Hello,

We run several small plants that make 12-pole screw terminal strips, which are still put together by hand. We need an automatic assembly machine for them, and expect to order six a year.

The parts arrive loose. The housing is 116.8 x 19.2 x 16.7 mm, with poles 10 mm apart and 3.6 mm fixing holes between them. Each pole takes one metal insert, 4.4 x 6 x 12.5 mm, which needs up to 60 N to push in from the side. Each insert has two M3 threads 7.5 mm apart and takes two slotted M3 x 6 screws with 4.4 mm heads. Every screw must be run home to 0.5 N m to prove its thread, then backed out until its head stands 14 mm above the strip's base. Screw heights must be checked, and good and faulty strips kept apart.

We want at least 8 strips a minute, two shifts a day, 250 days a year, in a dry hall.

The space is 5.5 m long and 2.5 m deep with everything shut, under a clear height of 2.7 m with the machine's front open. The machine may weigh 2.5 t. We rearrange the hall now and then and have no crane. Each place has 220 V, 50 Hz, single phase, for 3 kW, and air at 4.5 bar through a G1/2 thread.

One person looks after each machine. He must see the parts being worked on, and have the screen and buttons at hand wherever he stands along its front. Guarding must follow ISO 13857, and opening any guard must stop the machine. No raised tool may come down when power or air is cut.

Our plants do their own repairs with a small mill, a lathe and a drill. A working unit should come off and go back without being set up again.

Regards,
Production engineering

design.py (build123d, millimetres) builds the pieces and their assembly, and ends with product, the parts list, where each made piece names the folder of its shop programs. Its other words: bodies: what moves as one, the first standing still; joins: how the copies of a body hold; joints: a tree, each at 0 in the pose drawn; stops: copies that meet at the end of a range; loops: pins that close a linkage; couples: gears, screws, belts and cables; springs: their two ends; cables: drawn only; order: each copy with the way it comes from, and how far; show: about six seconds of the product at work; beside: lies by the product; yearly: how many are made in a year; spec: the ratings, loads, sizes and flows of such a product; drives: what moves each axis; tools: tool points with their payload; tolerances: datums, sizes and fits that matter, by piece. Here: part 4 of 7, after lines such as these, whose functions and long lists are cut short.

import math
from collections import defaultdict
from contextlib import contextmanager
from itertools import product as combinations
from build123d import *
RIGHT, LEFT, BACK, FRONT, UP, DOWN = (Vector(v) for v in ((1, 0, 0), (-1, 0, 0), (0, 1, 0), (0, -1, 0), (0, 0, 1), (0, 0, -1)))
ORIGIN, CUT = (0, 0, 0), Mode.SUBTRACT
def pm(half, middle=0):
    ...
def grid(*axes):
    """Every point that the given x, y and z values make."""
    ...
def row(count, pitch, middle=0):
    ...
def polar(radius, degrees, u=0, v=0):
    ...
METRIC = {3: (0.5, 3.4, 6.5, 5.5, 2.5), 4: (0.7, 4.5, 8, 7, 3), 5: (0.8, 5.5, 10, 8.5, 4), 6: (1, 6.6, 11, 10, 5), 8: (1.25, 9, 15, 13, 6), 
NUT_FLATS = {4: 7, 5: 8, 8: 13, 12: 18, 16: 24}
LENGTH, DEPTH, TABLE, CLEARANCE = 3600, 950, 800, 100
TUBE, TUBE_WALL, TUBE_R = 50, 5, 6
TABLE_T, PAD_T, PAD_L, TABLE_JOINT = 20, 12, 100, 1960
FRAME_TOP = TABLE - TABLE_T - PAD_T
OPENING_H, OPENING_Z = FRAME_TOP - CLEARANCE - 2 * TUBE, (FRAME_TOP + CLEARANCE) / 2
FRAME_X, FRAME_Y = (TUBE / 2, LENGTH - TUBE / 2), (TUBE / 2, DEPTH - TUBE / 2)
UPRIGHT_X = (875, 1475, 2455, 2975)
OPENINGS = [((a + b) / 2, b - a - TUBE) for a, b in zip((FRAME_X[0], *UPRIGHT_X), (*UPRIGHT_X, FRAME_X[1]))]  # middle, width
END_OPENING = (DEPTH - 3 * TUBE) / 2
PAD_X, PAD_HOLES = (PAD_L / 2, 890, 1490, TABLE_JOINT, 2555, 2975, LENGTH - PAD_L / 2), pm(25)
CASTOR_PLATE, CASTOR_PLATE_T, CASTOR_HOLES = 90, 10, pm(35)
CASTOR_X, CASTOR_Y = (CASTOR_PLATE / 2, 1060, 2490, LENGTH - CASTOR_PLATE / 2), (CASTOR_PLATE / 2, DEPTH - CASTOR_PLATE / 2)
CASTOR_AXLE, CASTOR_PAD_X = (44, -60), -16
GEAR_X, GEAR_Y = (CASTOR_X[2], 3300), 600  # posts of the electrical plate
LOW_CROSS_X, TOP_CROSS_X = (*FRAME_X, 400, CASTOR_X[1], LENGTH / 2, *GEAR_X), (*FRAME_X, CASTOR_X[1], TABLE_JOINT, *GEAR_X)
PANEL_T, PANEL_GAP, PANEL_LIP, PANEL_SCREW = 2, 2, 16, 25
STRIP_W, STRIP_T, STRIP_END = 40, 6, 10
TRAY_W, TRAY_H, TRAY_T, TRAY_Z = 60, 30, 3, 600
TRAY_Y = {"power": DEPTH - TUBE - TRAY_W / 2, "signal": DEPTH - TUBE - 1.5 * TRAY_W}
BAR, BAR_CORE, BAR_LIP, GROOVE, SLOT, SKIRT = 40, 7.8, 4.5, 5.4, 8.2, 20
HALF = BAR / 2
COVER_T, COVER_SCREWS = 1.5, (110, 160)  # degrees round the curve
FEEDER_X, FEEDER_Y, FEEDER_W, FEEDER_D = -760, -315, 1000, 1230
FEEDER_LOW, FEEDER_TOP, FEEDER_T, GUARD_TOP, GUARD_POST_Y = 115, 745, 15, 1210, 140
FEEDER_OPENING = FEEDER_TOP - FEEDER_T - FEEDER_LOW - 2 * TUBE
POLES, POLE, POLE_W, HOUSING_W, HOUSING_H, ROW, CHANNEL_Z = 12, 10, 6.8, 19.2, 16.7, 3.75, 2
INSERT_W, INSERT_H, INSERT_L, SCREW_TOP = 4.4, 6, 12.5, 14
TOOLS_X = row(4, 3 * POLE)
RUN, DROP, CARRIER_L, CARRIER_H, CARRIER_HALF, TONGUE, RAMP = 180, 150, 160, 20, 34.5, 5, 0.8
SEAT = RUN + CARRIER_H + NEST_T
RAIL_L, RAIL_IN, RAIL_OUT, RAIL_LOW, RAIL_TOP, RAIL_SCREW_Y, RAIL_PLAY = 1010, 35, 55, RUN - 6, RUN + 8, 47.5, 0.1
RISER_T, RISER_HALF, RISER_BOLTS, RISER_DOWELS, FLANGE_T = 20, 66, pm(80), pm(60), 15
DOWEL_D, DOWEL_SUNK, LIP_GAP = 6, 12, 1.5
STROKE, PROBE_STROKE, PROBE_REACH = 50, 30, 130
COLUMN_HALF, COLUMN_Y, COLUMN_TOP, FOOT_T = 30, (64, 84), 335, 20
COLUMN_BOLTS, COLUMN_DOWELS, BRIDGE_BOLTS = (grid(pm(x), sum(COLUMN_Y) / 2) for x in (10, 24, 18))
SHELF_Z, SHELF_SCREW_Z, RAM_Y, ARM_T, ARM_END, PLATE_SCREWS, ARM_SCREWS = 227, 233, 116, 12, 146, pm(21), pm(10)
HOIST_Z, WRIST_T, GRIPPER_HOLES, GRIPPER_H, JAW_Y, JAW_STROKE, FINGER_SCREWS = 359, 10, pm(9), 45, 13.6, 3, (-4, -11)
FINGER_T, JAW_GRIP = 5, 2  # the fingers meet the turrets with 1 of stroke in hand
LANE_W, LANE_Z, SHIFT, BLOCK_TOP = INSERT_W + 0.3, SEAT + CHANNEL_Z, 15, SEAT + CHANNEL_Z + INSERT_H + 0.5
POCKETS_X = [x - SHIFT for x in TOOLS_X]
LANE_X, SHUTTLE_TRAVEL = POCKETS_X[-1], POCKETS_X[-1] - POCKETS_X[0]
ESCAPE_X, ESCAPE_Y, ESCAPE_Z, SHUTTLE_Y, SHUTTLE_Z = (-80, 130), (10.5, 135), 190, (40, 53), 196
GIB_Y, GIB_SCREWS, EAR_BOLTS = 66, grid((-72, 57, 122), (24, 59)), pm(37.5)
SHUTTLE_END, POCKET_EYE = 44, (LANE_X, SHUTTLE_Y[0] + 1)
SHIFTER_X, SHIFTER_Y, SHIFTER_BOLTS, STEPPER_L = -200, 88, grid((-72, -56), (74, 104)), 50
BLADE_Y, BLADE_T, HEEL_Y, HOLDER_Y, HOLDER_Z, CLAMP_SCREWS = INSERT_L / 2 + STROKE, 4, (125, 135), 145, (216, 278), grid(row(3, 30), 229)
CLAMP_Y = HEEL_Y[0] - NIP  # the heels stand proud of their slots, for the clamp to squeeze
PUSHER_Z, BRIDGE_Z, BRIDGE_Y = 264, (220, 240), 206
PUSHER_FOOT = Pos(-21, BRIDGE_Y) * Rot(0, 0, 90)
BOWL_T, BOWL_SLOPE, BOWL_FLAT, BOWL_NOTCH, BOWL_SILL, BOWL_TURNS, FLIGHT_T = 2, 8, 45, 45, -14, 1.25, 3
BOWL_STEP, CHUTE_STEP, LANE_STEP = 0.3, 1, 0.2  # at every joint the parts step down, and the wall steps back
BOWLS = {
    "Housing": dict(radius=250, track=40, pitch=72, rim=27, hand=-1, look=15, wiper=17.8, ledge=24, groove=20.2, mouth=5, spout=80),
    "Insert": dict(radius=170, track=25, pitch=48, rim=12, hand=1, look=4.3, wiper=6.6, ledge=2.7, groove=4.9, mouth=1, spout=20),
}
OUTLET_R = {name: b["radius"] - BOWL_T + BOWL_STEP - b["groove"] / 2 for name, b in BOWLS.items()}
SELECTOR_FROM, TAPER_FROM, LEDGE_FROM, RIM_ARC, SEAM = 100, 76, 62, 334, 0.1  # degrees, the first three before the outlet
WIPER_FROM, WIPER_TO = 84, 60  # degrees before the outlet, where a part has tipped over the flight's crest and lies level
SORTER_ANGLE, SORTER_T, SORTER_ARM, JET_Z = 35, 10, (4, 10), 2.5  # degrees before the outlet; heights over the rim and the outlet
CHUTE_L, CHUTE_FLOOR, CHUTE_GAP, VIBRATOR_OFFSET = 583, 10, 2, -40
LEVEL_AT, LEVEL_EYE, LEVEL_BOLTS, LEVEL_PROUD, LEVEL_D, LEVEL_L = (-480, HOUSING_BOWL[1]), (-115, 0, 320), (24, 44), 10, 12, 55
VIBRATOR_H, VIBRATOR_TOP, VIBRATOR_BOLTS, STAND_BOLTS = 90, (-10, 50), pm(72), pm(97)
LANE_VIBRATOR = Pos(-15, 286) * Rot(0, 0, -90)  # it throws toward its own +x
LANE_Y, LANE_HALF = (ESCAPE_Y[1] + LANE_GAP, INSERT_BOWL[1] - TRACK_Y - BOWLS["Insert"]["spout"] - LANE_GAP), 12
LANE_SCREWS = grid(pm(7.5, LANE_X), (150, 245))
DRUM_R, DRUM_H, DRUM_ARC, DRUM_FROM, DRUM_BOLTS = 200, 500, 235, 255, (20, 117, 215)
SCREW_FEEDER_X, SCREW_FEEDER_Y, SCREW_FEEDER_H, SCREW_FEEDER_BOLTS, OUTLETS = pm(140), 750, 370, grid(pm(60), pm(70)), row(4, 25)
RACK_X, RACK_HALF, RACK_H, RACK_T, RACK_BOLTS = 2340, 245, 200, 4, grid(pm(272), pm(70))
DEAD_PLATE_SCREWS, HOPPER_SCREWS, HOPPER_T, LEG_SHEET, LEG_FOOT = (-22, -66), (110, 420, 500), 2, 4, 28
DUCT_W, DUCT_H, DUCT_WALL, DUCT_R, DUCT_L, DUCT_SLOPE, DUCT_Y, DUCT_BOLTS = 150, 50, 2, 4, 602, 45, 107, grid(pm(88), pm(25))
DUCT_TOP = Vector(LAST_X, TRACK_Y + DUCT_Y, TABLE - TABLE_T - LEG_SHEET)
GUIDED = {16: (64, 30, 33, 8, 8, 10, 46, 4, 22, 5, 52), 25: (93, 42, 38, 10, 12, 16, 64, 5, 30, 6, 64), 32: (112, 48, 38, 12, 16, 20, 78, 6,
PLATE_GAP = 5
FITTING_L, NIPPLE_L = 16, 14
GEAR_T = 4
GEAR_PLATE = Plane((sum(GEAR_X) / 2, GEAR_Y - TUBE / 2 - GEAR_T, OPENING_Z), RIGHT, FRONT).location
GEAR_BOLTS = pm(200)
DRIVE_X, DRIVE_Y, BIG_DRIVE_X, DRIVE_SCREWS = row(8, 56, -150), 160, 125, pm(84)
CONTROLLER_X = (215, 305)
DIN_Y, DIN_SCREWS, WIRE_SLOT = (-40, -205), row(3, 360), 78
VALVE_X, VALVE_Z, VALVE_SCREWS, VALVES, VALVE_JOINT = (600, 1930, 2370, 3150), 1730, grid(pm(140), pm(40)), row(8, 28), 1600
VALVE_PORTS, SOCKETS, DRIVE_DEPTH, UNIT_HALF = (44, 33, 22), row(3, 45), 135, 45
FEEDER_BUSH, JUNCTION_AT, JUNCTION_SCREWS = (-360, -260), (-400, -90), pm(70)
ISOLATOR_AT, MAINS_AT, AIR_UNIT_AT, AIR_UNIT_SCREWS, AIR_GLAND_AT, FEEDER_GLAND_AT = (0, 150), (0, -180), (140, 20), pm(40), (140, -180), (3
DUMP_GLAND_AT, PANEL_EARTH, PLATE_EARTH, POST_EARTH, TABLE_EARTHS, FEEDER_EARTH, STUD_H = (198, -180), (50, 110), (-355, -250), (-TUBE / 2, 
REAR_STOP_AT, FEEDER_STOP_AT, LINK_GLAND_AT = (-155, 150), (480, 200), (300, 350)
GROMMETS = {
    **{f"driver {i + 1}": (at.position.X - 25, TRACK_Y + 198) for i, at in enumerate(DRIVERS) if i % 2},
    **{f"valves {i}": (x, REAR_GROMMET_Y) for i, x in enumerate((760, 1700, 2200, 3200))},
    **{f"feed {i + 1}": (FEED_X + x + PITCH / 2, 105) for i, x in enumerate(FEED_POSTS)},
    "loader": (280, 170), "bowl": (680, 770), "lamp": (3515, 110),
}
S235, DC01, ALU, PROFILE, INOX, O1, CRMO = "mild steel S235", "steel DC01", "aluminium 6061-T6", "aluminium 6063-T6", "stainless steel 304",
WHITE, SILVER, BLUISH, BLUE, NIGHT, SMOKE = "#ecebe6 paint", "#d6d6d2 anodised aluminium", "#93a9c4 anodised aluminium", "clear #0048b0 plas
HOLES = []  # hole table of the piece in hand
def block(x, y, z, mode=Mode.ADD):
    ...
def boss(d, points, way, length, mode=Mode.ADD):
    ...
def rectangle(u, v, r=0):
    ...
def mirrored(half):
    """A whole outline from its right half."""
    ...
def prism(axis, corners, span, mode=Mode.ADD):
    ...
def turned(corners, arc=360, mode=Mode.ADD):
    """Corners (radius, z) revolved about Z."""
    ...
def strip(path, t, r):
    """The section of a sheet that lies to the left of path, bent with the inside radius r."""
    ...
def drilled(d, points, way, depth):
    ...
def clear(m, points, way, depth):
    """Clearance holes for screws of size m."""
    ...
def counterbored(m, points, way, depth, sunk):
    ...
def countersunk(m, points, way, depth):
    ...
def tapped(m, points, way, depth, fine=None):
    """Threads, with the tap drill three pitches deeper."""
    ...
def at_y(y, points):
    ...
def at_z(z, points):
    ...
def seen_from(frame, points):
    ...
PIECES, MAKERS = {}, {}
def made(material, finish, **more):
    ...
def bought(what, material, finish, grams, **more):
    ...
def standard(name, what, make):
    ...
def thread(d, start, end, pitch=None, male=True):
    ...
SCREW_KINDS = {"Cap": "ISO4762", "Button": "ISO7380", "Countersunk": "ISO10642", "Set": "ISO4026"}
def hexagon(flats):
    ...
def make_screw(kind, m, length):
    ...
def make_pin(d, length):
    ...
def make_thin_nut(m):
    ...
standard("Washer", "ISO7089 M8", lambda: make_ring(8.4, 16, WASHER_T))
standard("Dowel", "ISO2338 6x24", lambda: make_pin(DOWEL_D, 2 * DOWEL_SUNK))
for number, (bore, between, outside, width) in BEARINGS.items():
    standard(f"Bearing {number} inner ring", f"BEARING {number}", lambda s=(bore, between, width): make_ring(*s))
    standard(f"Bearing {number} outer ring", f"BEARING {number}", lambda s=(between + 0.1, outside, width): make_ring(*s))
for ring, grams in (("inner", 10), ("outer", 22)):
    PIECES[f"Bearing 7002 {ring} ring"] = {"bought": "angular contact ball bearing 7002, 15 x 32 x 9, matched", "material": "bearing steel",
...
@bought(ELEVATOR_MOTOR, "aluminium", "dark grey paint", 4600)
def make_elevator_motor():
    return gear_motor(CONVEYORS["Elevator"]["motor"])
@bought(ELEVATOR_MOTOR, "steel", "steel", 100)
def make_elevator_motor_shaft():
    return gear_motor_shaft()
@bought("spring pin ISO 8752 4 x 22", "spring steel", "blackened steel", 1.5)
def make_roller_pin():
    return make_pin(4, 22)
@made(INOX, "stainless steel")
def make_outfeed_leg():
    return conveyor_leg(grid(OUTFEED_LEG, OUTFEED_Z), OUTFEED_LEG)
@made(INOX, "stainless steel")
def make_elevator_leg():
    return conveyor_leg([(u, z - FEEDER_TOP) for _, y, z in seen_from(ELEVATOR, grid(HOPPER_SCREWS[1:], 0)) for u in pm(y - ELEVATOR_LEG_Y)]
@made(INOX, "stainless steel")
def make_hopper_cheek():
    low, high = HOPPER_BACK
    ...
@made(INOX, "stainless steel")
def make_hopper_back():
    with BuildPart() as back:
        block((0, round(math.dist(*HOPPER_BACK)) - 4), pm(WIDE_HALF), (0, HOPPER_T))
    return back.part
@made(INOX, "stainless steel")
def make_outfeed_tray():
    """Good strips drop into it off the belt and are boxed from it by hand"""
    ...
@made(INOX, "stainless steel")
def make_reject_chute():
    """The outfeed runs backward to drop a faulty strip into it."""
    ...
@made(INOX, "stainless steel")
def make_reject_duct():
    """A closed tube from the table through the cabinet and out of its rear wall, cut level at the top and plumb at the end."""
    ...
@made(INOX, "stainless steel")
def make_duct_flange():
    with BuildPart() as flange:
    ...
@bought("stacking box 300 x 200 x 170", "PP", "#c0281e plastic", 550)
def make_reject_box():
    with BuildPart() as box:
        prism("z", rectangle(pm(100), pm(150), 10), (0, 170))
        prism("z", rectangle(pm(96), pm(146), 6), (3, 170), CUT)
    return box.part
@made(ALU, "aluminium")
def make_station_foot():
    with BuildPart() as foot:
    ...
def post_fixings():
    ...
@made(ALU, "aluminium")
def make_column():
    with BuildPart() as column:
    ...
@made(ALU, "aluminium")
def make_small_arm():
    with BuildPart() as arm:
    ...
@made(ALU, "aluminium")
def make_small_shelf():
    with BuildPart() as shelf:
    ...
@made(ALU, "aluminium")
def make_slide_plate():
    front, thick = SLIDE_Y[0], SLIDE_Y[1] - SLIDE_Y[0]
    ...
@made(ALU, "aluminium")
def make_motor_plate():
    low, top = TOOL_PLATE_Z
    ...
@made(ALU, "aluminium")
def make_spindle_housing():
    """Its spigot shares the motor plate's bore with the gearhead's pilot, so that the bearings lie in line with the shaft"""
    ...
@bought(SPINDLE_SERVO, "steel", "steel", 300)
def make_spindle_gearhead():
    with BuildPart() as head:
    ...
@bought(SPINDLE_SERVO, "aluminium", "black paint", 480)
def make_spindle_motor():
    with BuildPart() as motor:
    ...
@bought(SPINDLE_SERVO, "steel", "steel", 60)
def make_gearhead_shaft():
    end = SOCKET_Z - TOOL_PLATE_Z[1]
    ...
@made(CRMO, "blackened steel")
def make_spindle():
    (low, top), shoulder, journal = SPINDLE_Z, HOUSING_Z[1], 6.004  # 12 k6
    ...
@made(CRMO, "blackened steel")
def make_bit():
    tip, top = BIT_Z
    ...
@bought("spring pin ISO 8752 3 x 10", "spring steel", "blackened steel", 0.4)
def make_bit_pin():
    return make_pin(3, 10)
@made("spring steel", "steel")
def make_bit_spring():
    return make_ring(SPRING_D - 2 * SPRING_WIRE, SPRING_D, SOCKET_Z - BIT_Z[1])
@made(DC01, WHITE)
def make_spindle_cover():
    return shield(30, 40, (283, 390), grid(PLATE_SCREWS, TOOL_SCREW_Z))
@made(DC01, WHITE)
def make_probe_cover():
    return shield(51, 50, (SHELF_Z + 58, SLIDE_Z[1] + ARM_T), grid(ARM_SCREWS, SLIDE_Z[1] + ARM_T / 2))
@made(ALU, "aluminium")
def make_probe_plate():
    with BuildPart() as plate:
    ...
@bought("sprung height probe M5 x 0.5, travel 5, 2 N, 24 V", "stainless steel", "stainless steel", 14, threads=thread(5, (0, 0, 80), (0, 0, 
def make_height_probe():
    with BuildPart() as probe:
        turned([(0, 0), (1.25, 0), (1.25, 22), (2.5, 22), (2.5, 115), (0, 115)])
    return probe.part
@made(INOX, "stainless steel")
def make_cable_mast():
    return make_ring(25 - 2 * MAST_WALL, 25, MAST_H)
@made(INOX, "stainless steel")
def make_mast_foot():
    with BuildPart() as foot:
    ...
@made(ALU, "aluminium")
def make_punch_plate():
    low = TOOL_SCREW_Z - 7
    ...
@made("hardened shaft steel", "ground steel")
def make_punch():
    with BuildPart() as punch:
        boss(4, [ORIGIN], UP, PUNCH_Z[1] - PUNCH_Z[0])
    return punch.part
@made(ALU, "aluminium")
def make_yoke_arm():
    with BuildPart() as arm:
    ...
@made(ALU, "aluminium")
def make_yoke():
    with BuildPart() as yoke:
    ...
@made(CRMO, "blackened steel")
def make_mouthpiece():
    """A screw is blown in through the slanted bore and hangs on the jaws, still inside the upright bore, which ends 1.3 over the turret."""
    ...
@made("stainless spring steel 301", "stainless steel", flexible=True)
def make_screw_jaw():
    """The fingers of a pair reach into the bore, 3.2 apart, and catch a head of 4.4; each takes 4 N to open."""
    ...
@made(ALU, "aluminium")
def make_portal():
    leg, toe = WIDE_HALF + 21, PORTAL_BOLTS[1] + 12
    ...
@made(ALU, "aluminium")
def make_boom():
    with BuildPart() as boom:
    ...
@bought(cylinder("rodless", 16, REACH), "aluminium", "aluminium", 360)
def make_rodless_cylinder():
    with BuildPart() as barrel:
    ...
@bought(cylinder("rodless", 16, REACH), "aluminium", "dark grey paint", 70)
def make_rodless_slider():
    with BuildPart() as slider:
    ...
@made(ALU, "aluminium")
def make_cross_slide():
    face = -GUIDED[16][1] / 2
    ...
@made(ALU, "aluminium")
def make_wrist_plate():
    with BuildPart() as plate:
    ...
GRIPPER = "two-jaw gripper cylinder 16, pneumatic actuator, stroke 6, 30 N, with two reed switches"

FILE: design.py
@bought(GRIPPER, "aluminium", "aluminium", 100)
def make_gripper():
    with BuildPart() as body:
        block(pm(12), pm(15), (0, GRIPPER_H))
        block(pm(8), pm(20.5), (0, 9))
        boss(9, grid(12, 0, (18, 36)), RIGHT, FITTING_L)
        for side in (-1, 1):
            prism("y", mirrored([(4.03, 0), (4.03, 2), (6.03, 2), (6.03, 6.05)]), (side * (JAW_Y - JAW_STROKE - 8), side * (JAW_Y + 5)), CUT)
        tapped(4, grid(0, GRIPPER_HOLES, GRIPPER_H), DOWN, 9)
    return body.part


@bought(GRIPPER, "steel", "ground steel", 8)
def make_gripper_jaw():
    with BuildPart() as jaw:
        block(pm(6), (JAW_Y - 8, JAW_Y + 5), (2.02, 6))
        block(pm(4), (JAW_Y, JAW_Y + 5), (-15, 3))
        countersunk(3, grid(0, JAW_Y + 5, FINGER_SCREWS), FRONT, 5)
    return jaw.part


@made(CRMO, "blackened steel")
def make_finger():
    with BuildPart() as finger:
        prism("y", mirrored([(20, -26.5), (20, -19), (5, -0.5)]), (JAW_Y - FINGER_T, JAW_Y))
        tapped(3, grid(0, JAW_Y, FINGER_SCREWS), FRONT, FINGER_T)
    return finger.part


# ---------------------------------------------------------------- insert station
def lanes(places, y, rise=0):
    for x in places:
        block(pm(LANE_W / 2, x), y, (LANE_Z + rise, BLOCK_TOP + rise), CUT)


def funnels(places, y, width=LANE_W + 1, length=4, rise=0):
    """Lead-ins where the inserts enter lanes."""
    for x in places:
        prism("z", [(x + u, y + v) for u, v in mirrored([(LANE_W / 2, -length), (width / 2, 0), (width / 2, 3)])], (LANE_Z + rise, BLOCK_TOP + rise), CUT)


def ramps(places, y):
    """Flat lead-ins, which push back an insert that stands a little over the joint when the shuttle moves."""
    funnels(places, y, LANE_W + 4, 0.8)


@made(ALU, "aluminium")
def make_escapement_post():
    with BuildPart() as post:
        prism("y", mirrored([(COLUMN_HALF, FOOT_T), (COLUMN_HALF - 4, ESCAPE_Z - 12, 5.5), (46, ESCAPE_Z - 12), (46, ESCAPE_Z)]), COLUMN_Y)
        post_fixings()
        clear(5, grid(EAR_BOLTS, sum(COLUMN_Y) / 2, ESCAPE_Z), DOWN, 12)
    return post.part


@made(CRMO, "blackened steel")
def make_escapement():
    (left, right), (front, rear), waist = ESCAPE_X, ESCAPE_Y, TOOLS_X[-1] + 20
    with BuildPart() as body:
        prism("z", [(left, front), (right, front), (right, GIB_Y), (waist, GIB_Y, 5.5), (waist, rear), (left, rear)], (ESCAPE_Z, BLOCK_TOP))
        block(ESCAPE_X, (0, RAIL_IN + 1), (ESCAPE_Z, RUN + CARRIER_H + 1), CUT)  # the carriers pass under its nose
        block(ESCAPE_X, SHUTTLE_Y, (SHUTTLE_Z, BLOCK_TOP), CUT)
        lanes(TOOLS_X, ESCAPE_Y)
        lanes([LANE_X], (SHUTTLE_Y[1], rear))
        funnels(TOOLS_X, SHUTTLE_Y[0])
        ramps(TOOLS_X, SHUTTLE_Y[0])
        funnels([LANE_X], rear)
        tapped(4, at_z(BLOCK_TOP, GIB_SCREWS), DOWN, 10.5)
        tapped(5, at_z(ESCAPE_Z, grid(EAR_BOLTS, sum(COLUMN_Y) / 2) + SHIFTER_BOLTS), UP, 10)
    return body.part


@made(INOX, "stainless steel")
def make_gib():
    """It covers the shuttle, and with its tongue the lane; the gap to the lane cover is shorter than an insert."""
    (left, right), front, rear, (near, far) = ESCAPE_X, ESCAPE_Y[0], HEEL_Y[0] - 0.5, pm(8, LANE_X)
    with BuildPart() as gib:
        prism("z", [(x, y, 2) for x, y in ((left, front), (right, front), (right, GIB_Y), (far, GIB_Y), (far, rear), (near, rear), (near, GIB_Y), (left, GIB_Y))], (0, LEG_SHEET))
        clear(4, at_z(0, GIB_SCREWS), UP, LEG_SHEET)
        tapped(4, [(*POCKET_EYE, LEG_SHEET)], DOWN, LEG_SHEET)
    return gib.part


@bought("fibre optic sensor head M4, diffuse, fibre 5 m", "brass", "stainless steel", 1.4, threads=thread(4, ORIGIN, (0, 0, 14)))
def make_fibre_sensor():
    return make_pin(4, 14)


SHUTTLE_HEAD = SHIFTER_X + PLATE_GAP + GUIDED[16][3]


@made(CRMO, "blackened steel")
def make_shuttle():
    """It stops with each of its four pockets before the lane, and then sets all four before the blades."""
    front, back, head = SHUTTLE_Y[0] + 0.2, SHUTTLE_Y[1] - 0.2, SHUTTLE_HEAD + 10
    with BuildPart() as shuttle:
        prism("z", [(SHUTTLE_HEAD, front), (SHUTTLE_END, front), (SHUTTLE_END, back), (head, back, 3.5), (head, SHIFTER_Y + 34), (SHUTTLE_HEAD, SHIFTER_Y + 34)], (SHUTTLE_Z + 0.2, BLOCK_TOP - 0.2))
        lanes(POCKETS_X, SHUTTLE_Y)
        ramps(POCKETS_X, back)
        clear(5, [(SHUTTLE_HEAD, SHIFTER_Y + y, LANE_Z) for y in plate_screws(16)], RIGHT, 10)
    return shuttle.part


@made(ALU, "aluminium")
def make_shuttle_bracket():
    holes = [(SHIFTER_X + z, SHIFTER_Y + y, 0) for y, z in guided_holes(16, SHUTTLE_TRAVEL)]
    with BuildPart() as bracket:
        prism("z", rectangle((holes[-1][0] - 10, SHIFTER_BOLTS[-1][0] + 8), pm(26, SHIFTER_Y), 3), (-12, 0))
        tapped(4, holes, DOWN, 12)
        clear(5, at_z(0, SHIFTER_BOLTS), DOWN, 12)
    return bracket.part


@made(O1, "blackened steel")
def make_pusher_blade():
    low, top = LANE_Z + 0.3, LANE_Z + INSERT_H - 0.3
    with BuildPart() as blade:
        prism("x", [(BLADE_Y, low), (HEEL_Y[1], low), (HEEL_Y[1], 242), (CLAMP_Y, 242), (CLAMP_Y, top, 4.5), (BLADE_Y, top)], pm(BLADE_T / 2))
    return blade.part


@made(ALU, "aluminium")
def make_blade_holder():
    with BuildPart() as holder:
        block(pm(56), (HEEL_Y[0], HOLDER_Y), HOLDER_Z)
        for x in TOOLS_X:
            block(pm(BLADE_T / 2 + 0.1, x), HEEL_Y, HOLDER_Z, CUT)
        tapped(5, at_y(HEEL_Y[0], CLAMP_SCREWS), BACK, 12)
        clear(8, grid(plate_screws(32), HEEL_Y[0], PUSHER_Z), BACK, 20)
    return holder.part


@made(S235, "blackened steel")
def make_blade_clamp():
    with BuildPart() as clamp:
        prism("y", rectangle(pm(56), pm(11, CLAMP_SCREWS[0][1]), 2), (-6, 0))
        clear(5, at_y(0, CLAMP_SCREWS), FRONT, 6)
    return clamp.part


@made(ALU, "aluminium")
def make_pusher_post():
    with BuildPart() as post:
        block(pm(COLUMN_HALF), COLUMN_Y, (FOOT_T, BRIDGE_Z[0]))
        post_fixings()
        tapped(8, at_z(BRIDGE_Z[0], BRIDGE_BOLTS), DOWN, 18)
    return post.part


PUSHER_Y = HOLDER_Y + GUIDED[32][3] + PLATE_GAP


@made(ALU, "aluminium")
def make_pusher_bridge():
    bolts = seen_from(PUSHER_FOOT, at_z(BRIDGE_Z[1], BRIDGE_BOLTS))
    with BuildPart() as bridge:
        prism("z", rectangle((bolts[0][0] - 12, 32), pm(44, BRIDGE_Y), 3), BRIDGE_Z)
        drilled(11, bolts, DOWN, 20)  # 1.5 each way sets the blades in their lanes and the depth of the inserts
        tapped(6, [(x, PUSHER_Y - z, BRIDGE_Z[1]) for x, z in guided_holes(32, STROKE)], DOWN, 20)
    return bridge.part


# ---------------------------------------------------------------- feeders
@made(INOX, "stainless steel")
def make_lane_track():
    """One covered groove keeps the inserts in file from the bowl to the escapement; its wing lies on the linear feeder."""
    (start, end), (left, right), low, top = LANE_Y, pm(LANE_HALF, LANE_X), SEAT - CHUTE_FLOOR, BLOCK_TOP + LANE_STEP
    (x, rear, _), (_, front, _) = bolts = seen_from(LANE_VIBRATOR, grid(VIBRATOR_TOP, 0, top))
    with BuildPart() as track:
        prism("z", [(left, start), (right, start), (right, end), (x + 18, end, 5.5), (x + 18, rear + 12), (x - 18, rear + 12), (x - 18, front - 12), (left, front - 40, 5.5)], (low, top))
        lanes([LANE_X], LANE_Y, LANE_STEP)
        funnels([LANE_X], end, rise=LANE_STEP)
        clear(5, bolts, DOWN, top - low)
        tapped(3, at_z(top, LANE_SCREWS), DOWN, 8)
    return track.part


@made(INOX, "stainless steel")
def make_lane_cover():
    with BuildPart() as cover:
        prism("z", rectangle(pm(LANE_HALF, LANE_X), LANE_Y, 2), (0, COVER_T))
        clear(3, at_z(0, LANE_SCREWS), UP, COVER_T)
    return cover.part


@made(ALU, "#70747a hard anodised aluminium")
def make_housing_track():
    with BuildPart() as track:
        block(pm(CHUTE_L / 2), pm(18), (-CHUTE_FLOOR, 8))
        block(pm(CHUTE_L), pm(HOUSING_W / 2 + 0.3), (0, 8), CUT)
        prism("z", [(x - CHUTE_L / 2, y) for y, x in mirrored([(13, 0), (HOUSING_W / 2 + 0.3, 30)])], (0, 8), CUT)  # lead-in
        counterbored(5, [(VIBRATOR_OFFSET + x, 0, 0) for x in VIBRATOR_TOP], DOWN, CHUTE_FLOOR, 5.5)
        tapped(4, grid(CHUTE_L / 2, ARM_SCREWS, -CHUTE_FLOOR / 2), LEFT, 10)
    return track.part


@made(INOX, "stainless steel")
def make_track_end():
    with BuildPart() as stop:
        prism("x", rectangle(pm(18), (-CHUTE_FLOOR - 2, 14), 2), (0, LEG_SHEET))
        clear(4, grid(0, ARM_SCREWS, -CHUTE_FLOOR / 2), RIGHT, LEG_SHEET)
        tapped(4, [(LEG_SHEET, 0, 6)], LEFT, LEG_SHEET)
    return stop.part


@bought("linear vibratory feeder 220 V 25 W, 50 Hz", "steel", "#35506e paint", 3200)
def make_linear_feeder():
    with BuildPart() as feeder:
        block(pm(VIBRATOR_BOLTS[1] + 10), pm(22), (0, 12))
        block(pm(58), pm(22), (0, 28))
        block((-24, 24), pm(18), (28, 64))  # magnet
        for x in pm(48):
            prism("y", [(x + 6, 28), (x + 9, 28), (x - 3, VIBRATOR_H - 16), (x - 6, VIBRATOR_H - 16)], pm(18))  # spring packs
        block((-66, 62), pm(18), (VIBRATOR_H - 16, VIBRATOR_H))
        clear(6, grid(VIBRATOR_BOLTS, 0, 0), UP, 12)
        tapped(5, grid(VIBRATOR_TOP, 0, VIBRATOR_H), DOWN, 10)
    return feeder.part


def feeder_stand(base):
    top = TABLE + SEAT - CHUTE_FLOOR - VIBRATOR_H - base
    with BuildPart() as stand:
        prism("y", footed(VIBRATOR_BOLTS[1] + 10, STAND_BOLTS[1] + 11, top), pm(15))
        clear(8, grid(STAND_BOLTS, 0, 0), UP, FLANGE_T)
        tapped(6, grid(VIBRATOR_BOLTS, 0, top), DOWN, 16)
    return stand.part


@made(ALU, "aluminium")
def make_low_stand():
    return feeder_stand(TABLE)


@made(ALU, "aluminium")
def make_high_stand():
    return feeder_stand(FEEDER_TOP - CHUTE_STEP)


def bowl_feet(name):
    return [polar(BOWLS[name]["radius"] - 22, a) for a in (60, 180, 300)]


def bowl_inside(name):
    """The radius of what is welded into the wall."""
    return BOWLS[name]["radius"] - BOWL_T - 0.05


def bowl_levels(name):
    """From the floor of the spout: the top of the rim, on which the cone's edge lies, and the cone's underside at its middle."""
    edge = 3 * BOWL_STEP - BOWL_TURNS * BOWLS[name]["pitch"]
    return edge, edge + bowl_profile(name)[-1][1]


def bowl_profile(name):
    edge = BOWLS[name]["radius"] - BOWL_T - BOWLS[name]["track"] - 1
    return [(0, 0), (BOWL_FLAT, 0), (edge, (edge - BOWL_FLAT) * math.tan(math.radians(BOWL_SLOPE)))]


def bowl_floor(name):
    """Upside down, as it is spun."""
    with BuildPart() as floor:
        turned(strip(bowl_profile(name)[::-1], BOWL_T, 10))
        boss(METRIC[12][1], [ORIGIN], DOWN, BOWL_T, CUT)
    return floor.part


def bowl_wall(name):
    """The outlet notch is centred on -x, opposite the seam."""
    b = BOWLS[name]
    with BuildPart() as wall:
        turned(rectangle((b["radius"] - BOWL_T, b["radius"]), (bowl_levels(name)[0] - 6, b["rim"])))
        prism("z", [(0, 0), *(polar(2 * b["radius"], a) for a in pm(BOWL_NOTCH / 2, 180))], (BOWL_SILL, b["rim"]), CUT)
        jet = 180 - b["hand"] * (SORTER_ANGLE + BOWL_NOTCH / 2)
        drilled(3, [(*polar(b["radius"], jet), JET_Z)], (*polar(-1, jet), 0), BOWL_T + 0.5)
    return wall.part


def bowl_rim(name):
    """The flat ring round the cone; the track rises through its gap."""
    with BuildPart() as rim:
        turned(rectangle((bowl_inside(name) - BOWLS[name]["track"] - 8, bowl_inside(name)), (-BOWL_T, 0)), RIM_ARC)
    return rim.part


def bowl_helix(name):
    b = BOWLS[name]
    return Helix(b["pitch"], BOWL_TURNS * b["pitch"], bowl_inside(name) - b["track"] / 2, lefthand=b["hand"] < 0)


def bowl_track(name):
    """A flat bar wound on edge. It starts just under the top of the rim, and climbs at 3 degrees."""
    with BuildPart() as track:
        with BuildLine():
            helix = bowl_helix(name)
        with BuildSketch(Plane(helix @ 0, RIGHT, helix % 0)):
            Rectangle(BOWLS[name]["track"], FLIGHT_T)
        sweep(path=helix, is_frenet=True)
    return track.part


def in_bowl(name, before, inward=0):
    """The point so many degrees before the outlet, which lies on +x, and so far from the wall."""
    return polar(bowl_inside(name) - inward, -BOWLS[name]["hand"] * before)


def bowl_selector(name):
    """The level end of the track narrows to a ledge, off which fall a second file, what lies across and an insert on its broad side."""
    track, ledge = BOWLS[name]["track"], BOWLS[name]["ledge"]
    with BuildPart() as selector:
        with BuildSketch():
            with BuildLine():
                ThreePointArc(*(in_bowl(name, a) for a in (0, SELECTOR_FROM / 2, SELECTOR_FROM)))
                Polyline(in_bowl(name, SELECTOR_FROM), in_bowl(name, SELECTOR_FROM, track), in_bowl(name, TAPER_FROM, track), in_bowl(name, LEDGE_FROM, ledge))
                ThreePointArc(*(in_bowl(name, a, ledge) for a in (LEDGE_FROM, LEDGE_FROM / 2, 0)))
                Line(in_bowl(name, 0, ledge), in_bowl(name, 0))
            make_face()
        extrude(amount=BOWL_T, dir=DOWN)
    return selector.part


def bowl_wiper(name):
    """Its slanted edge sweeps off what is stacked or stands too high."""
    with BuildPart() as wiper:
        with BuildSketch():
            with BuildLine():
                ThreePointArc(*(in_bowl(name, a) for a in (WIPER_FROM, (WIPER_FROM + WIPER_TO) / 2, WIPER_TO)))
                Polyline(in_bowl(name, WIPER_TO), in_bowl(name, WIPER_TO, BOWLS[name]["track"]), in_bowl(name, WIPER_FROM))
            make_face()
        extrude(amount=BOWL_T, dir=UP)
    return wiper.part


def bowl_spout(name):
    """Its outer wall runs on from the bowl's along the tangent; its inner wall closes in as the part swings into line."""
    b = BOWLS[name]
    (inner, outer), end = pm(b["groove"] / 2, OUTLET_R[name]), b["hand"] * b["spout"]
    with BuildPart() as spout:
        block((inner - b["mouth"] - 3, outer + 4), (0, end), (-6, 6))
        prism("z", [(outer, 0), (outer, end), (inner, end), (inner, end - 10 * b["hand"]), (inner - b["mouth"], 0)], (0, 6), CUT)
    return spout.part


def bowl_sorter(name):
    """Its sensor looks down for the screw holes, and its jet blows back what doesn't show them. The wall's outside is x = 0."""
    look, (low, top) = BOWLS[name]["look"], (BOWLS[name]["rim"] + z for z in SORTER_ARM)
    with BuildPart() as sorter:
        prism("y", [(0, JET_Z - 8), (SORTER_T, JET_Z - 8), (SORTER_T, top, 3), (-look - 7, top), (-look - 7, low), (0, low, 2)], pm(SORTER_T / 2))
        tapped(5, [(SORTER_T, 0, JET_Z)], LEFT, SORTER_T)
        tapped(4, [(-look, 0, top)], DOWN, top - low)
    return sorter.part


def bowl_drive(name, height):
    r, top = BOWLS[name]["radius"] - 38, height + bowl_levels(name)[1]
    with BuildPart() as drive:
        turned([(0, 0), (r, 0), (r, height + bowl_levels(name)[0] - 12, 8), (BOWL_FLAT - 5, height + bowl_levels(name)[0] - 12), (BOWL_FLAT - 5, top), (0, top)])
        boss(40, [(0.95 * x, 0.95 * y, 0) for x, y in bowl_feet(name)], UP, FLANGE_T)  # rubber-mounted feet
        clear(8, at_z(0, bowl_feet(name)), UP, FLANGE_T)
        tapped(12, [(0, 0, top)], DOWN, 26)
    return drive.part


@made(INOX, "stainless steel")
def make_housing_bowl_floor():
    return bowl_floor("Housing")


@made(INOX, "stainless steel")
def make_housing_bowl_wall():
    return bowl_wall("Housing")


@made(INOX, "stainless steel")
def make_housing_bowl_track():
    return bowl_track("Housing")


@made(INOX, "stainless steel")
def make_housing_bowl_rim():
    return bowl_rim("Housing")


@made(INOX, "stainless steel")
def make_housing_selector():
    return bowl_selector("Housing")


@made(INOX, "stainless steel")
def make_housing_wiper():
    return bowl_wiper("Housing")


@made(INOX, "stainless steel")
def make_housing_spout():
    return bowl_spout("Housing")


@made(INOX, "stainless steel")
def make_housing_sorter():
    return bowl_sorter("Housing")


@bought("vibratory bowl drive 420, 220 V 350 W, 50 Hz", "cast iron", "#d9dbe0 paint", 62000)
def make_housing_bowl_drive():
    return bowl_drive("Housing", TABLE + SEAT + 2 * CHUTE_STEP - FEEDER_TOP)


@made(INOX, "stainless steel")
def make_insert_bowl_floor():
    return bowl_floor("Insert")


@made(INOX, "stainless steel")
def make_insert_bowl_wall():
    return bowl_wall("Insert")


@made(INOX, "stainless steel")
def make_insert_bowl_track():
    return bowl_track("Insert")


@made(INOX, "stainless steel")
def make_insert_bowl_rim():
    return bowl_rim("Insert")


@made(INOX, "stainless steel")
def make_insert_selector():
    return bowl_selector("Insert")


@made(INOX, "stainless steel")
def make_insert_wiper():
    return bowl_wiper("Insert")


@made(INOX, "stainless steel")
def make_insert_spout():
    return bowl_spout("Insert")


@made(INOX, "stainless steel")
def make_insert_sorter():
    return bowl_sorter("Insert")


@bought("vibratory bowl drive 260, 220 V 150 W, 50 Hz", "cast iron", "#d9dbe0 paint", 22000)
def make_insert_bowl_drive():
    return bowl_drive("Insert", LANE_Z + 2 * LANE_STEP)


@made(ALU, "aluminium")
def make_bowl_clamp():
    with BuildPart() as cone:
        turned([(0, 0), (30, 0), (30, 6), (12, 20), (0, 20)])
        clear(12, [(0, 0, 20)], DOWN, 20)
    return cone.part


@made(INOX, "stainless steel")
def make_level_bracket():
    x, _, z = LEVEL_EYE
    with BuildPart() as bracket:
        prism("y", strip([(x - 15, z), (0, z), (0, 0), (LEVEL_BOLTS[1] + 12, 0)], LEG_SHEET, LEG_SHEET + 1), pm(15))
        clear(6, grid(LEVEL_BOLTS, 0, 0), UP, LEG_SHEET)
        tapped(LEVEL_D, [(x, 0, z + LEG_SHEET)], DOWN, LEG_SHEET, fine=1)
    return bracket.part


@bought("ultrasonic sensor M12 x 1, 55 long, range 20 to 150, with a taught switching point, 24 V, PNP", "stainless steel", "stainless steel", 20, threads=thread(LEVEL_D, ORIGIN, (0, 0, LEVEL_L), 1))
def make_level_sensor():  # it switches at 122, between one layer of housings and the bowl's floor, and starts the elevator when the floor shows
    return make_pin(LEVEL_D, LEVEL_L)


@made(DC01, WHITE)
def make_sound_drum():
    with BuildPart() as drum:
        turned(rectangle((DRUM_R - PANEL_T, DRUM_R), (0, DRUM_H)), DRUM_ARC)
    return drum.part


@made(DC01, WHITE)
def make_drum_foot():
    with BuildPart() as foot:
        turned(rectangle((DRUM_R - 26, DRUM_R + 3), (0, 3)), DRUM_ARC)
        clear(6, [(*polar(DRUM_R - 15, a), 0) for a in DRUM_BOLTS], UP, 3)
    return foot.part


@made(DC01, WHITE)
def make_drum_top():
    """Inserts are poured in through its middle; a long key reaches the foot's screws through the small holes."""
    with BuildPart() as top:
        turned(rectangle((80, DRUM_R + 3), (0, PANEL_T)))
        drilled(16, [(*polar(DRUM_R - 15, a), 0) for a in DRUM_BOLTS], UP, PANEL_T)
    return top.part


@made(S235, WHITE)
def make_feeder_rack():
    toe = RACK_BOLTS[-1][0] + 16
    with BuildPart() as rack:
        prism("y", strip([(-toe, 0), (-RACK_HALF + RACK_T, 0), (-RACK_HALF + RACK_T, RACK_H - RACK_T), (RACK_HALF - RACK_T, RACK_H - RACK_T), (RACK_HALF - RACK_T, 0), (toe, 0)], RACK_T, RACK_T), pm(95))
        drilled(10, at_z(0, RACK_BOLTS), UP, RACK_T)
        clear(6, [(x + u, v, RACK_H) for x in SCREW_FEEDER_X for u, v in SCREW_FEEDER_BOLTS], DOWN, RACK_T)
    return rack.part


@bought("sword screw feeder for M3, with four-way distributor, 220 V 60 W", "steel", WHITE, 22000)
def make_screw_feeder():
    with BuildPart() as feeder:
        prism("z", rectangle(pm(90), pm(100), 6), (0, SCREW_FEEDER_H))
        prism("z", rectangle(pm(78), (-50, 88), 6), (SCREW_FEEDER_H, SCREW_FEEDER_H + 5))  # hopper lid
        boss(24, [(0, 20, SCREW_FEEDER_H)], UP, 18)
        boss(12, grid(OUTLETS, -75, SCREW_FEEDER_H), UP, FITTING_L)
        tapped(6, at_z(0, SCREW_FEEDER_BOLTS), UP, 14)
    return feeder.part


# ---------------------------------------------------------------- electrics and air
@made("galvanised steel DX51D", "zinc steel")
def make_electrical_plate():
    half = (GEAR_X[1] - GEAR_X[0]) / 2
    with BuildPart() as plate:
        prism("z", rectangle(pm(half + TUBE / 2), pm(268), 5), (-GEAR_T, 0))
        for x, y in grid(pm(190), DIN_Y):
            prism("z", rectangle(pm(180, x), pm(18, y + WIRE_SLOT), 10), (-GEAR_T, 0), CUT)
        drilled(6.5, grid(pm(half), GEAR_BOLTS, 0), DOWN, GEAR_T)
        tapped(4, grid((*DRIVE_X, BIG_DRIVE_X, *CONTROLLER_X), pm(DRIVE_SCREWS[1], DRIVE_Y), 0) + grid(DIN_SCREWS, DIN_Y, 0), DOWN, GEAR_T)
        tapped(5, [(*PLATE_EARTH, 0)], DOWN, GEAR_T)
    return plate.part


def book_case(width):
    """A drive: a finned case on a back plate, with three sockets in front."""
    with BuildPart() as drive:
        block(pm(width / 2), pm(DRIVE_SCREWS[1] + 6), (0, 4))
        block(pm(width / 2), pm(75), (0, DRIVE_DEPTH))
        with Locations(*grid(width / 2, 0, row(5, 14, 45))):
            Box(12, 150, 7, mode=CUT)
        with Locations(*grid(0, SOCKETS, DRIVE_DEPTH + 5)):
            Box(16, 30, 10)
        clear(4, grid(0, DRIVE_SCREWS, 0), UP, 4)
    return drive.part


@bought("servo drive 220 V, for 100 W, safe torque off", "aluminium", "dark grey plastic", 800)
def make_spindle_drive():
    return book_case(42)


@bought("servo drive 220 V, for 750 W, safe torque off", "aluminium", "dark grey plastic", 1500)
def make_index_drive():
    return book_case(70)


@bought("vibratory feeder controller 220 V 5 A, three fused channels, fieldbus", "aluminium", "#d9dbe0 paint", 1100)
def make_feeder_controller():
    return book_case(70)


@bought("top-hat rail EN 60715 35 x 7.5, 750 long", "steel", "zinc steel", 250)
def make_din_rail():
    with BuildPart() as rail:
        prism("x", mirrored([(13.5, 0), (13.5, 6.5), (17.5, 6.5), (17.5, 7.5), (12.5, 7.5), (12.5, 1)]), pm(375))
        clear(4, grid(DIN_SCREWS, 0, 1), DOWN, 1)
    return rail.part


def rail_unit(width, deep, modules=1):
    """A unit that snaps on the 35 rail, with its terminals at top and bottom."""
    with BuildPart() as unit:
        prism("x", mirrored([(17.55, 7.5), (17.55, 6.45), (17, 6.45), (17.8, 4.5), (UNIT_HALF, 4.5), (UNIT_HALF, deep - 18), (24, deep - 18), (24, deep)]), pm(width / 2))
        if modules > 1:
            with Locations(*grid(row(modules - 1, width / modules), 0, deep)):
                Box(0.8, 90, 40, mode=CUT)
    return unit.part


@bought("PLC 24 V 30 W with motion bus and four I/O modules", "PC", "dark grey plastic", 1400)
def make_plc():
    return rail_unit(300, 90, 6)


@bought("safety relay 24 V 3 W, two channels, manual reset, contacts at once and after 0.3 s", "PC", "#d8b400 plastic", 220)
def make_safety_relay():
    return rail_unit(45, 110)


@bought("relay block 24 V, six relays 230 V 6 A", "PC", "#35506e plastic", 400)
def make_relay_block():
    return rail_unit(96, 75, 6)


@bought("rail power supply 220 V to 24 V 10 A, with four fused outputs of 3 A", "aluminium", "aluminium", 1000)
def make_power_supply():
    return rail_unit(64, 120)


@bought("circuit breakers 230 V: C20 with 30 mA RCD type B, C16, C6, C4", "PC", "white plastic", 900)
def make_breakers():
    return rail_unit(144, 75, 4)


@bought("mains filter 250 V 20 A", "steel", "zinc steel", 600)
def make_mains_filter():
    return rail_unit(60, 80)


@bought("contactor 230 V 25 A, coil 24 V", "PC", "dark grey plastic", 450)
def make_contactor():
    return rail_unit(45, 95)


@bought("row of 24 rail terminals, 4 mm2, with earth terminals", "PA6", "grey plastic", 300)
def make_terminal_row():
    return rail_unit(150, 50, 12)


@bought("row of 8 two-tier rail terminals, 2.5 mm2, with earth terminal", "PA6", "grey plastic", 120)
def make_link_terminals():
    return rail_unit(44, 62, 8)


@bought("row of four fibre optic amplifiers 24 V 1 W, PNP", "PC", "black plastic", 140)
def make_fibre_amplifiers():
    return rail_unit(40, 50, 4)


@bought("earth stud M5 with toothed washer, ring lugs and nut", "brass", "brass", 6, threads=thread(5, ORIGIN, (0, 0, -6)))
def make_earth_stud():
    with BuildPart() as stud:
        boss(5, [(0, 0, -6)], UP, STUD_H + 6)
        prism("z", hexagon(NUT_FLATS[5]), (0, 10))
        boss(10, [(0, 0, 4)], UP, 2)
    return stud.part


@bought("valve terminal 24 V 15 W, eight 5/2 valves, 16 sensor inputs, fieldbus", "aluminium", "#25282c paint", 2900)
def make_valve_terminal():
    with BuildPart() as terminal:
        block(pm(150), pm(50), (0, 10))
        block(pm(130), pm(50), (0, 52))
        with Locations(*grid(VALVES, 12, 68)):
            Box(22, 124, 32)
        boss(9, grid(VALVES, -50, VALVE_PORTS), FRONT, FITTING_L)
        clear(5, at_z(0, VALVE_SCREWS), UP, 10)
    return terminal.part


@bought("junction box 120 x 80 x 60 with terminals and glands, 230 V", "PC", "grey plastic", 300)
def make_junction_box():
    with BuildPart() as box:
        prism("z", rectangle(pm(60), pm(40), 6), (-60, 0))
        block(pm(JUNCTION_SCREWS[1] + 10), pm(15), (-4, 0))
        clear(6, grid(JUNCTION_SCREWS, 0, 0), DOWN, 4)
    return box.part


@bought("air service unit G1/2: lockable valve, filter-regulator, pressure switch, dump valve 24 V", "aluminium", "#d9dbe0 paint", 1600)
def make_air_service_unit():
    with BuildPart() as unit:
        block(pm(85), pm(28), (0, 60))
        boss(48, [(0, 0, 32)], FRONT, 130)  # filter bowl
        boss(36, grid(row(3, 58), 0, 32), BACK, 75)  # knobs and coil
        boss(20.96, [(85, 0, 32)], LEFT, 15, CUT)  # inlet G1/2
        tapped(5, grid(AIR_UNIT_SCREWS, 0, 0), UP, 12)
    return unit.part


@bought("self-closing bulkhead coupling M20 x 1.5 for a blow gun, hose 6", "brass", "chrome", 90, threads=thread(20, ORIGIN, (0, 0, -13), 1.5))
def make_air_coupling():
    with BuildPart() as coupling:
        turned([(0, -22), (6, -22), (6, -13), (10, -13), (10, 0), (9, 0), (9, 14), (12, 14), (12, 38, 2), (5, 38), (5, 26), (0, 26)])
        prism("z", hexagon(25), (0, 7))
    return coupling.part


# ---------------------------------------------------------------- fitting: places, order and joints
SHAPES, PLACES, WHERE = {}, defaultdict(list), {}
BODIES, JOINS, JOINTS, DRIVES, STOPS, LOOPS, COUPLES, SPRINGS, TOOL_POINTS, CABLES, ORDER = defaultdict(list, frame=[]), [], [], [], [], [], [], [], [], [], []
FRAMES, RIDERS, BENCHES = [Location()], ["frame"], [ORDER]


@contextmanager
def stacked(stack, item):
    stack.append(item)
    yield
    stack.pop()


def within(frame):
    return stacked(FRAMES, FRAMES[-1] * frame)


def riding(body):
    return stacked(RIDERS, body)


@contextmanager
def bench(name, side=UP, travel=300):
    """What is put inside is built aside, and then comes to its place from side."""
    steps = []
    with stacked(BENCHES, steps):
        yield
    BENCHES[-1].append({"group": name, "steps": steps})
    step(["@" + name], side, travel)


def spot(point):
    return [round(v, 3) for v in (FRAMES[-1] * Pos(*point)).position]


def heading(way):
    return [round(v, 6) for v in (FRAMES[-1] * Pos(*way)).position - FRAMES[-1].position]


def facing(point, way, x=None):
    """The place at point whose Z axis looks along way."""
    return Plane(origin=tuple(point), x_dir=x, z_dir=way).location

def shape(piece):
    if piece not in SHAPES:
        HOLES.clear()
        SHAPES[piece] = MAKERS[piece]()
        taps = [t for h in HOLES if "tap" in h for t in thread(h["tap"], h["at"], h["at"] + h["way"] * h["thread"], h["pitch"], male=False)]
        if taps and "bought" in PIECES[piece]:
            PIECES[piece]["threads"] = PIECES[piece].get("threads", []) + taps
    return SHAPES[piece]


def copies(piece):
    return [place * shape(piece) for place in PLACES[piece]]


def copy(piece, place=ORIGIN, body=None):
    PLACES[piece].append(FRAMES[-1] * (place if isinstance(place, Location) else Pos(*place)))
    name = f"{piece}-{len(PLACES[piece])}"
    WHERE[name] = (piece, PLACES[piece][-1])
    if (body or RIDERS[-1]) != "frame":
        BODIES[body or RIDERS[-1]].append(name)
    return name


def step(names, side=UP, travel=60):
    """side is the way that they come from, or a list of moves from their place outward."""
    way_in = {"path": [heading(move) for move in side]} if isinstance(side, list) else {"from": heading(side), "travel": travel}
    BENCHES[-1].append({"put": names, **(way_in if BENCHES[-1] else {})})
    return names


def put(piece, *places, side=UP, travel=60, **joins):
    """One step of the order. joins: press=copy, weld=copy and so on."""
    names = step([copy(piece, place) for place in places or [ORIGIN]], side, travel)
    JOINS.extend([name, other, kind] for kind, other in joins.items() for name in names)
    return names if len(names) > 1 else names[0]


def screws(m, length, points, way, kind="Cap", room=10, path=None):
    """Screws whose heads bear at points and whose shanks run along way. Those on what moves or vibrates go in with medium threadlocker."""
    piece = standard(f"{kind} screw M{m}x{length}", f"{SCREW_KINDS[kind]} M{m}x{length}", lambda: make_screw(kind, m, length))
    return put(piece, *(facing(p, -Vector(way)) for p in points), side=path or -Vector(way), travel=length + room)


def lock_nuts(m, points, out, fine=None):
    """Thin nuts on a face that looks toward out."""
    size = f"M{m}" + (f"x{fine:g}" if fine else "")
    return put(standard(f"Thin nut {size}", f"ISO4035 {size}", lambda: make_thin_nut(m)), *(facing(p, out) for p in points), side=out, travel=120 if m > 12 else 30)


def dowels(points, into):
    """Dowels pressed into the top of that copy."""
    put("Dowel", *(Vector(p) + DOWN * DOWEL_SUNK for p in points), press=into)


def table_under(point):
    return "Left table plate-1" if spot(point)[0] < TABLE_JOINT else "Right table plate-1"


def slot_nuts(points, out, along):
    """Nuts under the face of a profile that looks toward out; each drops into the slot and turns a quarter."""
    for p in points:
        put("Slot nut", facing(Vector(p) - out * BAR_LIP, out, along), side=out, travel=40)
        BENCHES[-1][-1]["turn"] = {"at": spot(p), "axis": heading(out), "angle": 90}


def ties(points, way, length=45, capped=False):
    """Screws through the bar whose core lies at points, into the end of the next."""
    screws(6, length, [Vector(p) - way * BAR_CORE for p in points], way)
    if capped:
        put("Hole cap", *(facing(Vector(p) - way * HALF, -way) for p in points), side=-way, travel=15, snap=capped)


def glaze(piece, place, side=UP, travel=60):
    """A pane goes in with a pad stuck to its top and to each side."""
    box = shape(piece).bounding_box()
    with bench(f"{piece.lower()} {len(PLACES[piece]) + 1}", side, travel), within(place):
        edges = (((0, 0, box.max.Z), UP), ((box.min.X, 0, box.center().Z), LEFT), ((box.max.X, 0, box.center().Z), RIGHT))
        put("Glazing pad", *(facing(p, out, BACK) for p, out in edges), side=FRONT, glue=put(piece))


def weld_up(names):
    """Fillet welds wherever two pieces of a square frame meet."""
    boxes = [(name, shape(WHERE[name][0]).moved(WHERE[name][1]).bounding_box()) for name in names]
    for i, (name, a) in enumerate(boxes):
        for other, b in boxes[:i]:
            shared = sorted(min(a1, b1) - max(a0, b0) for a0, a1, b0, b1 in zip(a.min, a.max, b.min, b.max))
            if abs(shared[0]) < 0.01 and shared[1] > 5:
                JOINS.append([name, other, "weld"])


def joint(name, kind, on, at, axis, span=None, **more):
    JOINTS.append({"name": name, "type": kind, "on": on, "moves": name, "at": spot(at), "axis": heading(axis), **({"range": list(span)} if span else {}), **more})


def drive(name, by, rated, speed, peak=None):
    DRIVES.append({"joint": name, "by": list(by), "rated": rated, "peak": peak or rated, "speed": speed})


def bearing(number, place, turning, side, travel=30):
    return step([copy(f"Bearing {number} inner ring", place, turning), copy(f"Bearing {number} outer ring", place)], side, travel)


PORTS = {}  # for each air axis: body, the two ports, the switches' lead, the way out


def ports(name, points, way, lead):
    PORTS[name] = (RIDERS[-1], [Vector(spot(Vector(p) + way * FITTING_L)) for p in points] + [Vector(spot(lead))], Vector(heading(way)))


def hold_up(lifting, lowering):
    """A check valve traps the air that lifts; only pressure on the other port opens it, so the load stays up when the air is dumped."""
    along = (Vector(lowering) - Vector(lifting)).normalized()
    ends = []
    for piece, port, way in (("Check valve", lifting, along), ("Branch flow control", lowering, -along)):
        put(piece, facing(port, RIGHT, way), side=RIGHT)
        ends.append(spot(Vector(port) + RIGHT * (FITTING_L / 2) + way * NIPPLE_L))
    cable(4, AIR_HOSE, RIDERS[-1], *ends)


def guided(kind, bore, stroke, place, name, out=0, spare=0, speed=200, screwed=True, **more):
    """A guided cylinder that stands out so far, screwed down through its body."""
    thick, m, (front, rear) = GUIDED[bore][1], GUIDED[bore][7], guided_ports(bore, stroke)
    with within(place):
        pair = step([copy(f"{kind} cylinder"), copy(f"{kind} ram", (0, 0, out), name)], BACK)
        joint(name, "slide", RIDERS[-1], ORIGIN, UP, (spare - out, stroke - spare - out), **more)
        drive(name, pair, newtons(bore, GUIDED[bore][4] if kind in ("Kicker", "Hoist", "Lift") else 0), speed)
        ports(name, (front, rear), RIGHT, (GUIDED[bore][0] / 2 + 3, 9, -24))
        if kind in ("Hoist", "Lift"):
            hold_up(*((front, rear) if kind == "Hoist" else (rear, front)))
        if screwed:
            screws(m, {4: 40, 5: 55, 6: 60}[m], at_y(thick / 2, guided_holes(bore, stroke)), FRONT)
    return pair


# ---------------------------------------------------------------- cabinet
def wall(x, y, z, out):
    return facing((x, y, z), out, UP.cross(out))


LONG_PANELS = ["First panel", "Square panel", "Wide panel", "Narrow panel", "Square panel"]
SUPPLY_PANEL = wall(OPENINGS[4][0], DEPTH, OPENING_Z, BACK)
CABINET_PANELS = [
    *((piece, wall(x, 0, OPENING_Z, FRONT), w) for piece, (x, w) in zip(LONG_PANELS, OPENINGS)),
    *((piece, wall(x, DEPTH, OPENING_Z, BACK), w) for piece, (x, w) in zip([*LONG_PANELS[:4], "Supply panel"], OPENINGS)),
    *(("Louvred panel", wall(x, y, OPENING_Z, out), END_OPENING) for x, out in ((0, LEFT), (LENGTH, RIGHT)) for y in pm((END_OPENING + TUBE) / 2, DEPTH / 2)),
]
FEEDER = Pos(FEEDER_X, FEEDER_Y)
FEEDER_Z = FEEDER_LOW + TUBE + FEEDER_OPENING / 2
FEEDER_PANELS = [
    *(("Feeder front panel", wall(0, out.Y * FEEDER_D / 2, FEEDER_Z, out), FEEDER_W - 2 * TUBE) for out in (FRONT, BACK)),
    *((f"Feeder {hand} panel", wall(out.X * FEEDER_W / 2, 0, FEEDER_Z, out), FEEDER_D - 2 * TUBE) for hand, out in (("left", LEFT), ("right", RIGHT))),
]


def fit_strips(piece, panels):
    for _, place, width in panels:
        with within(place):
            put(piece, *(Rot(0, 0, a) * Pos((STRIP_W - width) / 2, 0, -PANEL_T) for a in (0, 180)))


def fit_gland(at, piece="Cable gland", sheet=PANEL_T):
    put(piece, (*at, 0))
    put("Gland nut", (*at, -sheet), side=DOWN)


def fit_operator(piece, at):
    put(piece, (*at, 0))
    put("Fixing ring", (*at, -PANEL_T - 6), side=DOWN)


def fit_panels(panels, height):
    for piece, place, width in panels:
        with within(place):
            if piece == "Supply panel":
                with bench("supply panel", travel=80):
                    put(piece)
                    fit_operator("Main switch", ISOLATOR_AT)
                    fit_operator("Emergency stop", REAR_STOP_AT)
                    fit_gland(MAINS_AT)
                    fit_gland(AIR_GLAND_AT)
                    fit_gland(DUMP_GLAND_AT)
                    put("Earth stud", facing((*PANEL_EARTH, -PANEL_T), DOWN), side=DOWN)
                    lock_nuts(5, [(*PANEL_EARTH, 0)], UP)
                    put("Air service unit", (*AIR_UNIT_AT, 0))
                    screws(5, 12, [(AIR_UNIT_AT[0] + x, AIR_UNIT_AT[1], -PANEL_T) for x in AIR_UNIT_SCREWS], UP, "Button")
            elif piece == "Feeder right panel":
                with bench("feeder panel", travel=60):
                    put(piece)
                    fit_gland(FEEDER_GLAND_AT)
            elif piece == "Feeder left panel":
                with bench("feeder stop panel", travel=80):
                    put(piece)
                    fit_operator("Emergency stop", FEEDER_STOP_AT)
            else:
                put(piece)
            screws(6, 10, panel_screws(width, height), DOWN, "Button")


def build_cabinet():
    low, high, first = CLEARANCE + TUBE / 2, FRAME_TOP - TUBE / 2, len(WHERE)
    put("Frame rail", (LENGTH / 2, FRAME_Y[0], low))
    put("Frame post", *grid(FRAME_X, FRAME_Y[0], OPENING_Z), side=FRONT)
    put("Frame cross rail", *grid(LOW_CROSS_X, DEPTH / 2, low), side=BACK)
    put("Frame rail", (LENGTH / 2, FRAME_Y[1], low), side=BACK)
    put("Frame post", *grid(FRAME_X, FRAME_Y[1], OPENING_Z), side=BACK)
    put("Frame upright", *grid(UPRIGHT_X, FRAME_Y, OPENING_Z), *grid(FRAME_X, DEPTH / 2, OPENING_Z))
    put("Electrics post", *grid(GEAR_X, GEAR_Y, OPENING_Z))
    for piece in ("Floor sheet", "Left floor sheet"):
        put(piece, (0, 0, CLEARANCE + TUBE), travel=700)
    put("Frame rail", *grid(LENGTH / 2, FRAME_Y, high))
    for y in TRAY_Y.values():
        put("Cable tray", (LENGTH / 2, y, TRAY_Z), side=FRONT)
    put("Frame cross rail", *grid(TOP_CROSS_X, DEPTH / 2, high))
    put("Table pad", *grid(PAD_X, FRAME_Y, FRAME_TOP))
    put("Castor plate", *grid(CASTOR_X, CASTOR_Y, CLEARANCE - CASTOR_PLATE_T), side=DOWN)
    fit_strips("Panel strip", CABINET_PANELS)
    weld_up(list(WHERE)[first:])
    gland = facing((*LINK_GLAND_AT, CLEARANCE + TUBE), DOWN)
    put("Cable gland", gland, side=DOWN, travel=100)
    put("Gland nut", gland * Pos(0, 0, -PANEL_T), travel=700)
    for x, y in grid(CASTOR_X, CASTOR_Y):
        with within(Pos(x, y, CLEARANCE - CASTOR_PLATE_T)):
            step([copy("Castor body"), copy("Castor wheel", facing(*at_y(0, [CASTOR_AXLE]), BACK)), copy("Castor pad", (CASTOR_PAD_X, 0)), copy("Castor thumbwheel", (CASTOR_PAD_X, 0))], DOWN)
            screws(8, 14, grid(CASTOR_HOLES, CASTOR_HOLES, -6), UP)


FRAME_EARTH = Vector(GEAR_X[0], GEAR_Y, OPENING_Z) + POST_EARTH
RAIL_UNITS = {"Plc": [(-190, 0)], "Safety relay": [(60, 0)], "Relay block": [(170, 0)], "Power supply": [(258, 0)], "Fibre amplifiers": [(335, 0)],
              "Terminal row": [(-250, 1)], "Contactor": [(-100, 1), (-45, 1)], "Mains filter": [(80, 1)], "Breakers": [(240, 1)], "Link terminals": [(345, 1)]}  # x, rail


def build_electrics():
    with within(GEAR_PLATE):
        with bench("electrical plate", [UP * 20, LEFT * 2350, BACK * 800]):
            put("Electrical plate")
            put("Earth stud", PLATE_EARTH)
            for piece, places in (("Spindle drive", DRIVE_X), ("Index drive", [BIG_DRIVE_X]), ("Feeder controller", CONTROLLER_X)):
                put(piece, *grid(places, DRIVE_Y, 0))
                screws(4, 10, grid(places, pm(DRIVE_SCREWS[1], DRIVE_Y), 4), DOWN, "Button")
            rails = put("Din rail", *grid(0, DIN_Y, 0))
            screws(4, 10, grid(DIN_SCREWS, DIN_Y, 1), DOWN, "Button")
            for piece, places in RAIL_UNITS.items():
                for x, rail in places:
                    put(piece, (x, DIN_Y[rail], 0), snap=rails[rail])
        for x in pm((GEAR_X[1] - GEAR_X[0]) / 2):
            screws(5, 12, grid(x, GEAR_BOLTS, 0), DOWN, "Button", 200)
    put("Earth stud", facing(FRAME_EARTH, LEFT), side=[LEFT * 100, UP * 700])
    plates = [put("Left table plate", (0, 0, TABLE)), put("Right table plate", (0, 0, TABLE))]
    screws(10, 30, [(x, y, TABLE) for x, y, _ in table_bolts()], DOWN, "Countersunk")
    for i, plate in enumerate(plates):
        put(f"Cable bush {TABLE_T}", *((x, y, TABLE) for x, y in GROMMETS.values() if (x > TABLE_JOINT) == i), snap=plate)
    put("Earth stud", *(facing(p, DOWN) for p in at_z(TABLE - TABLE_T, TABLE_EARTHS)), side=[DOWN * 300, FRONT * 900])


def build_reject_duct():
    with within(Pos(DUCT_TOP)):
        with bench("reject duct", [DOWN * 150, BACK * 160, DOWN * 60, LEFT * 30, BACK * 500]):
            put("Reject duct", Rot(0, 0, 90) * Rot(0, DUCT_SLOPE, 0), side=DOWN, weld=put("Duct flange"))
        screws(6, 16, at_z(0, DUCT_BOLTS), UP, path=[DOWN * 300, BACK * 120, RIGHT * 400])
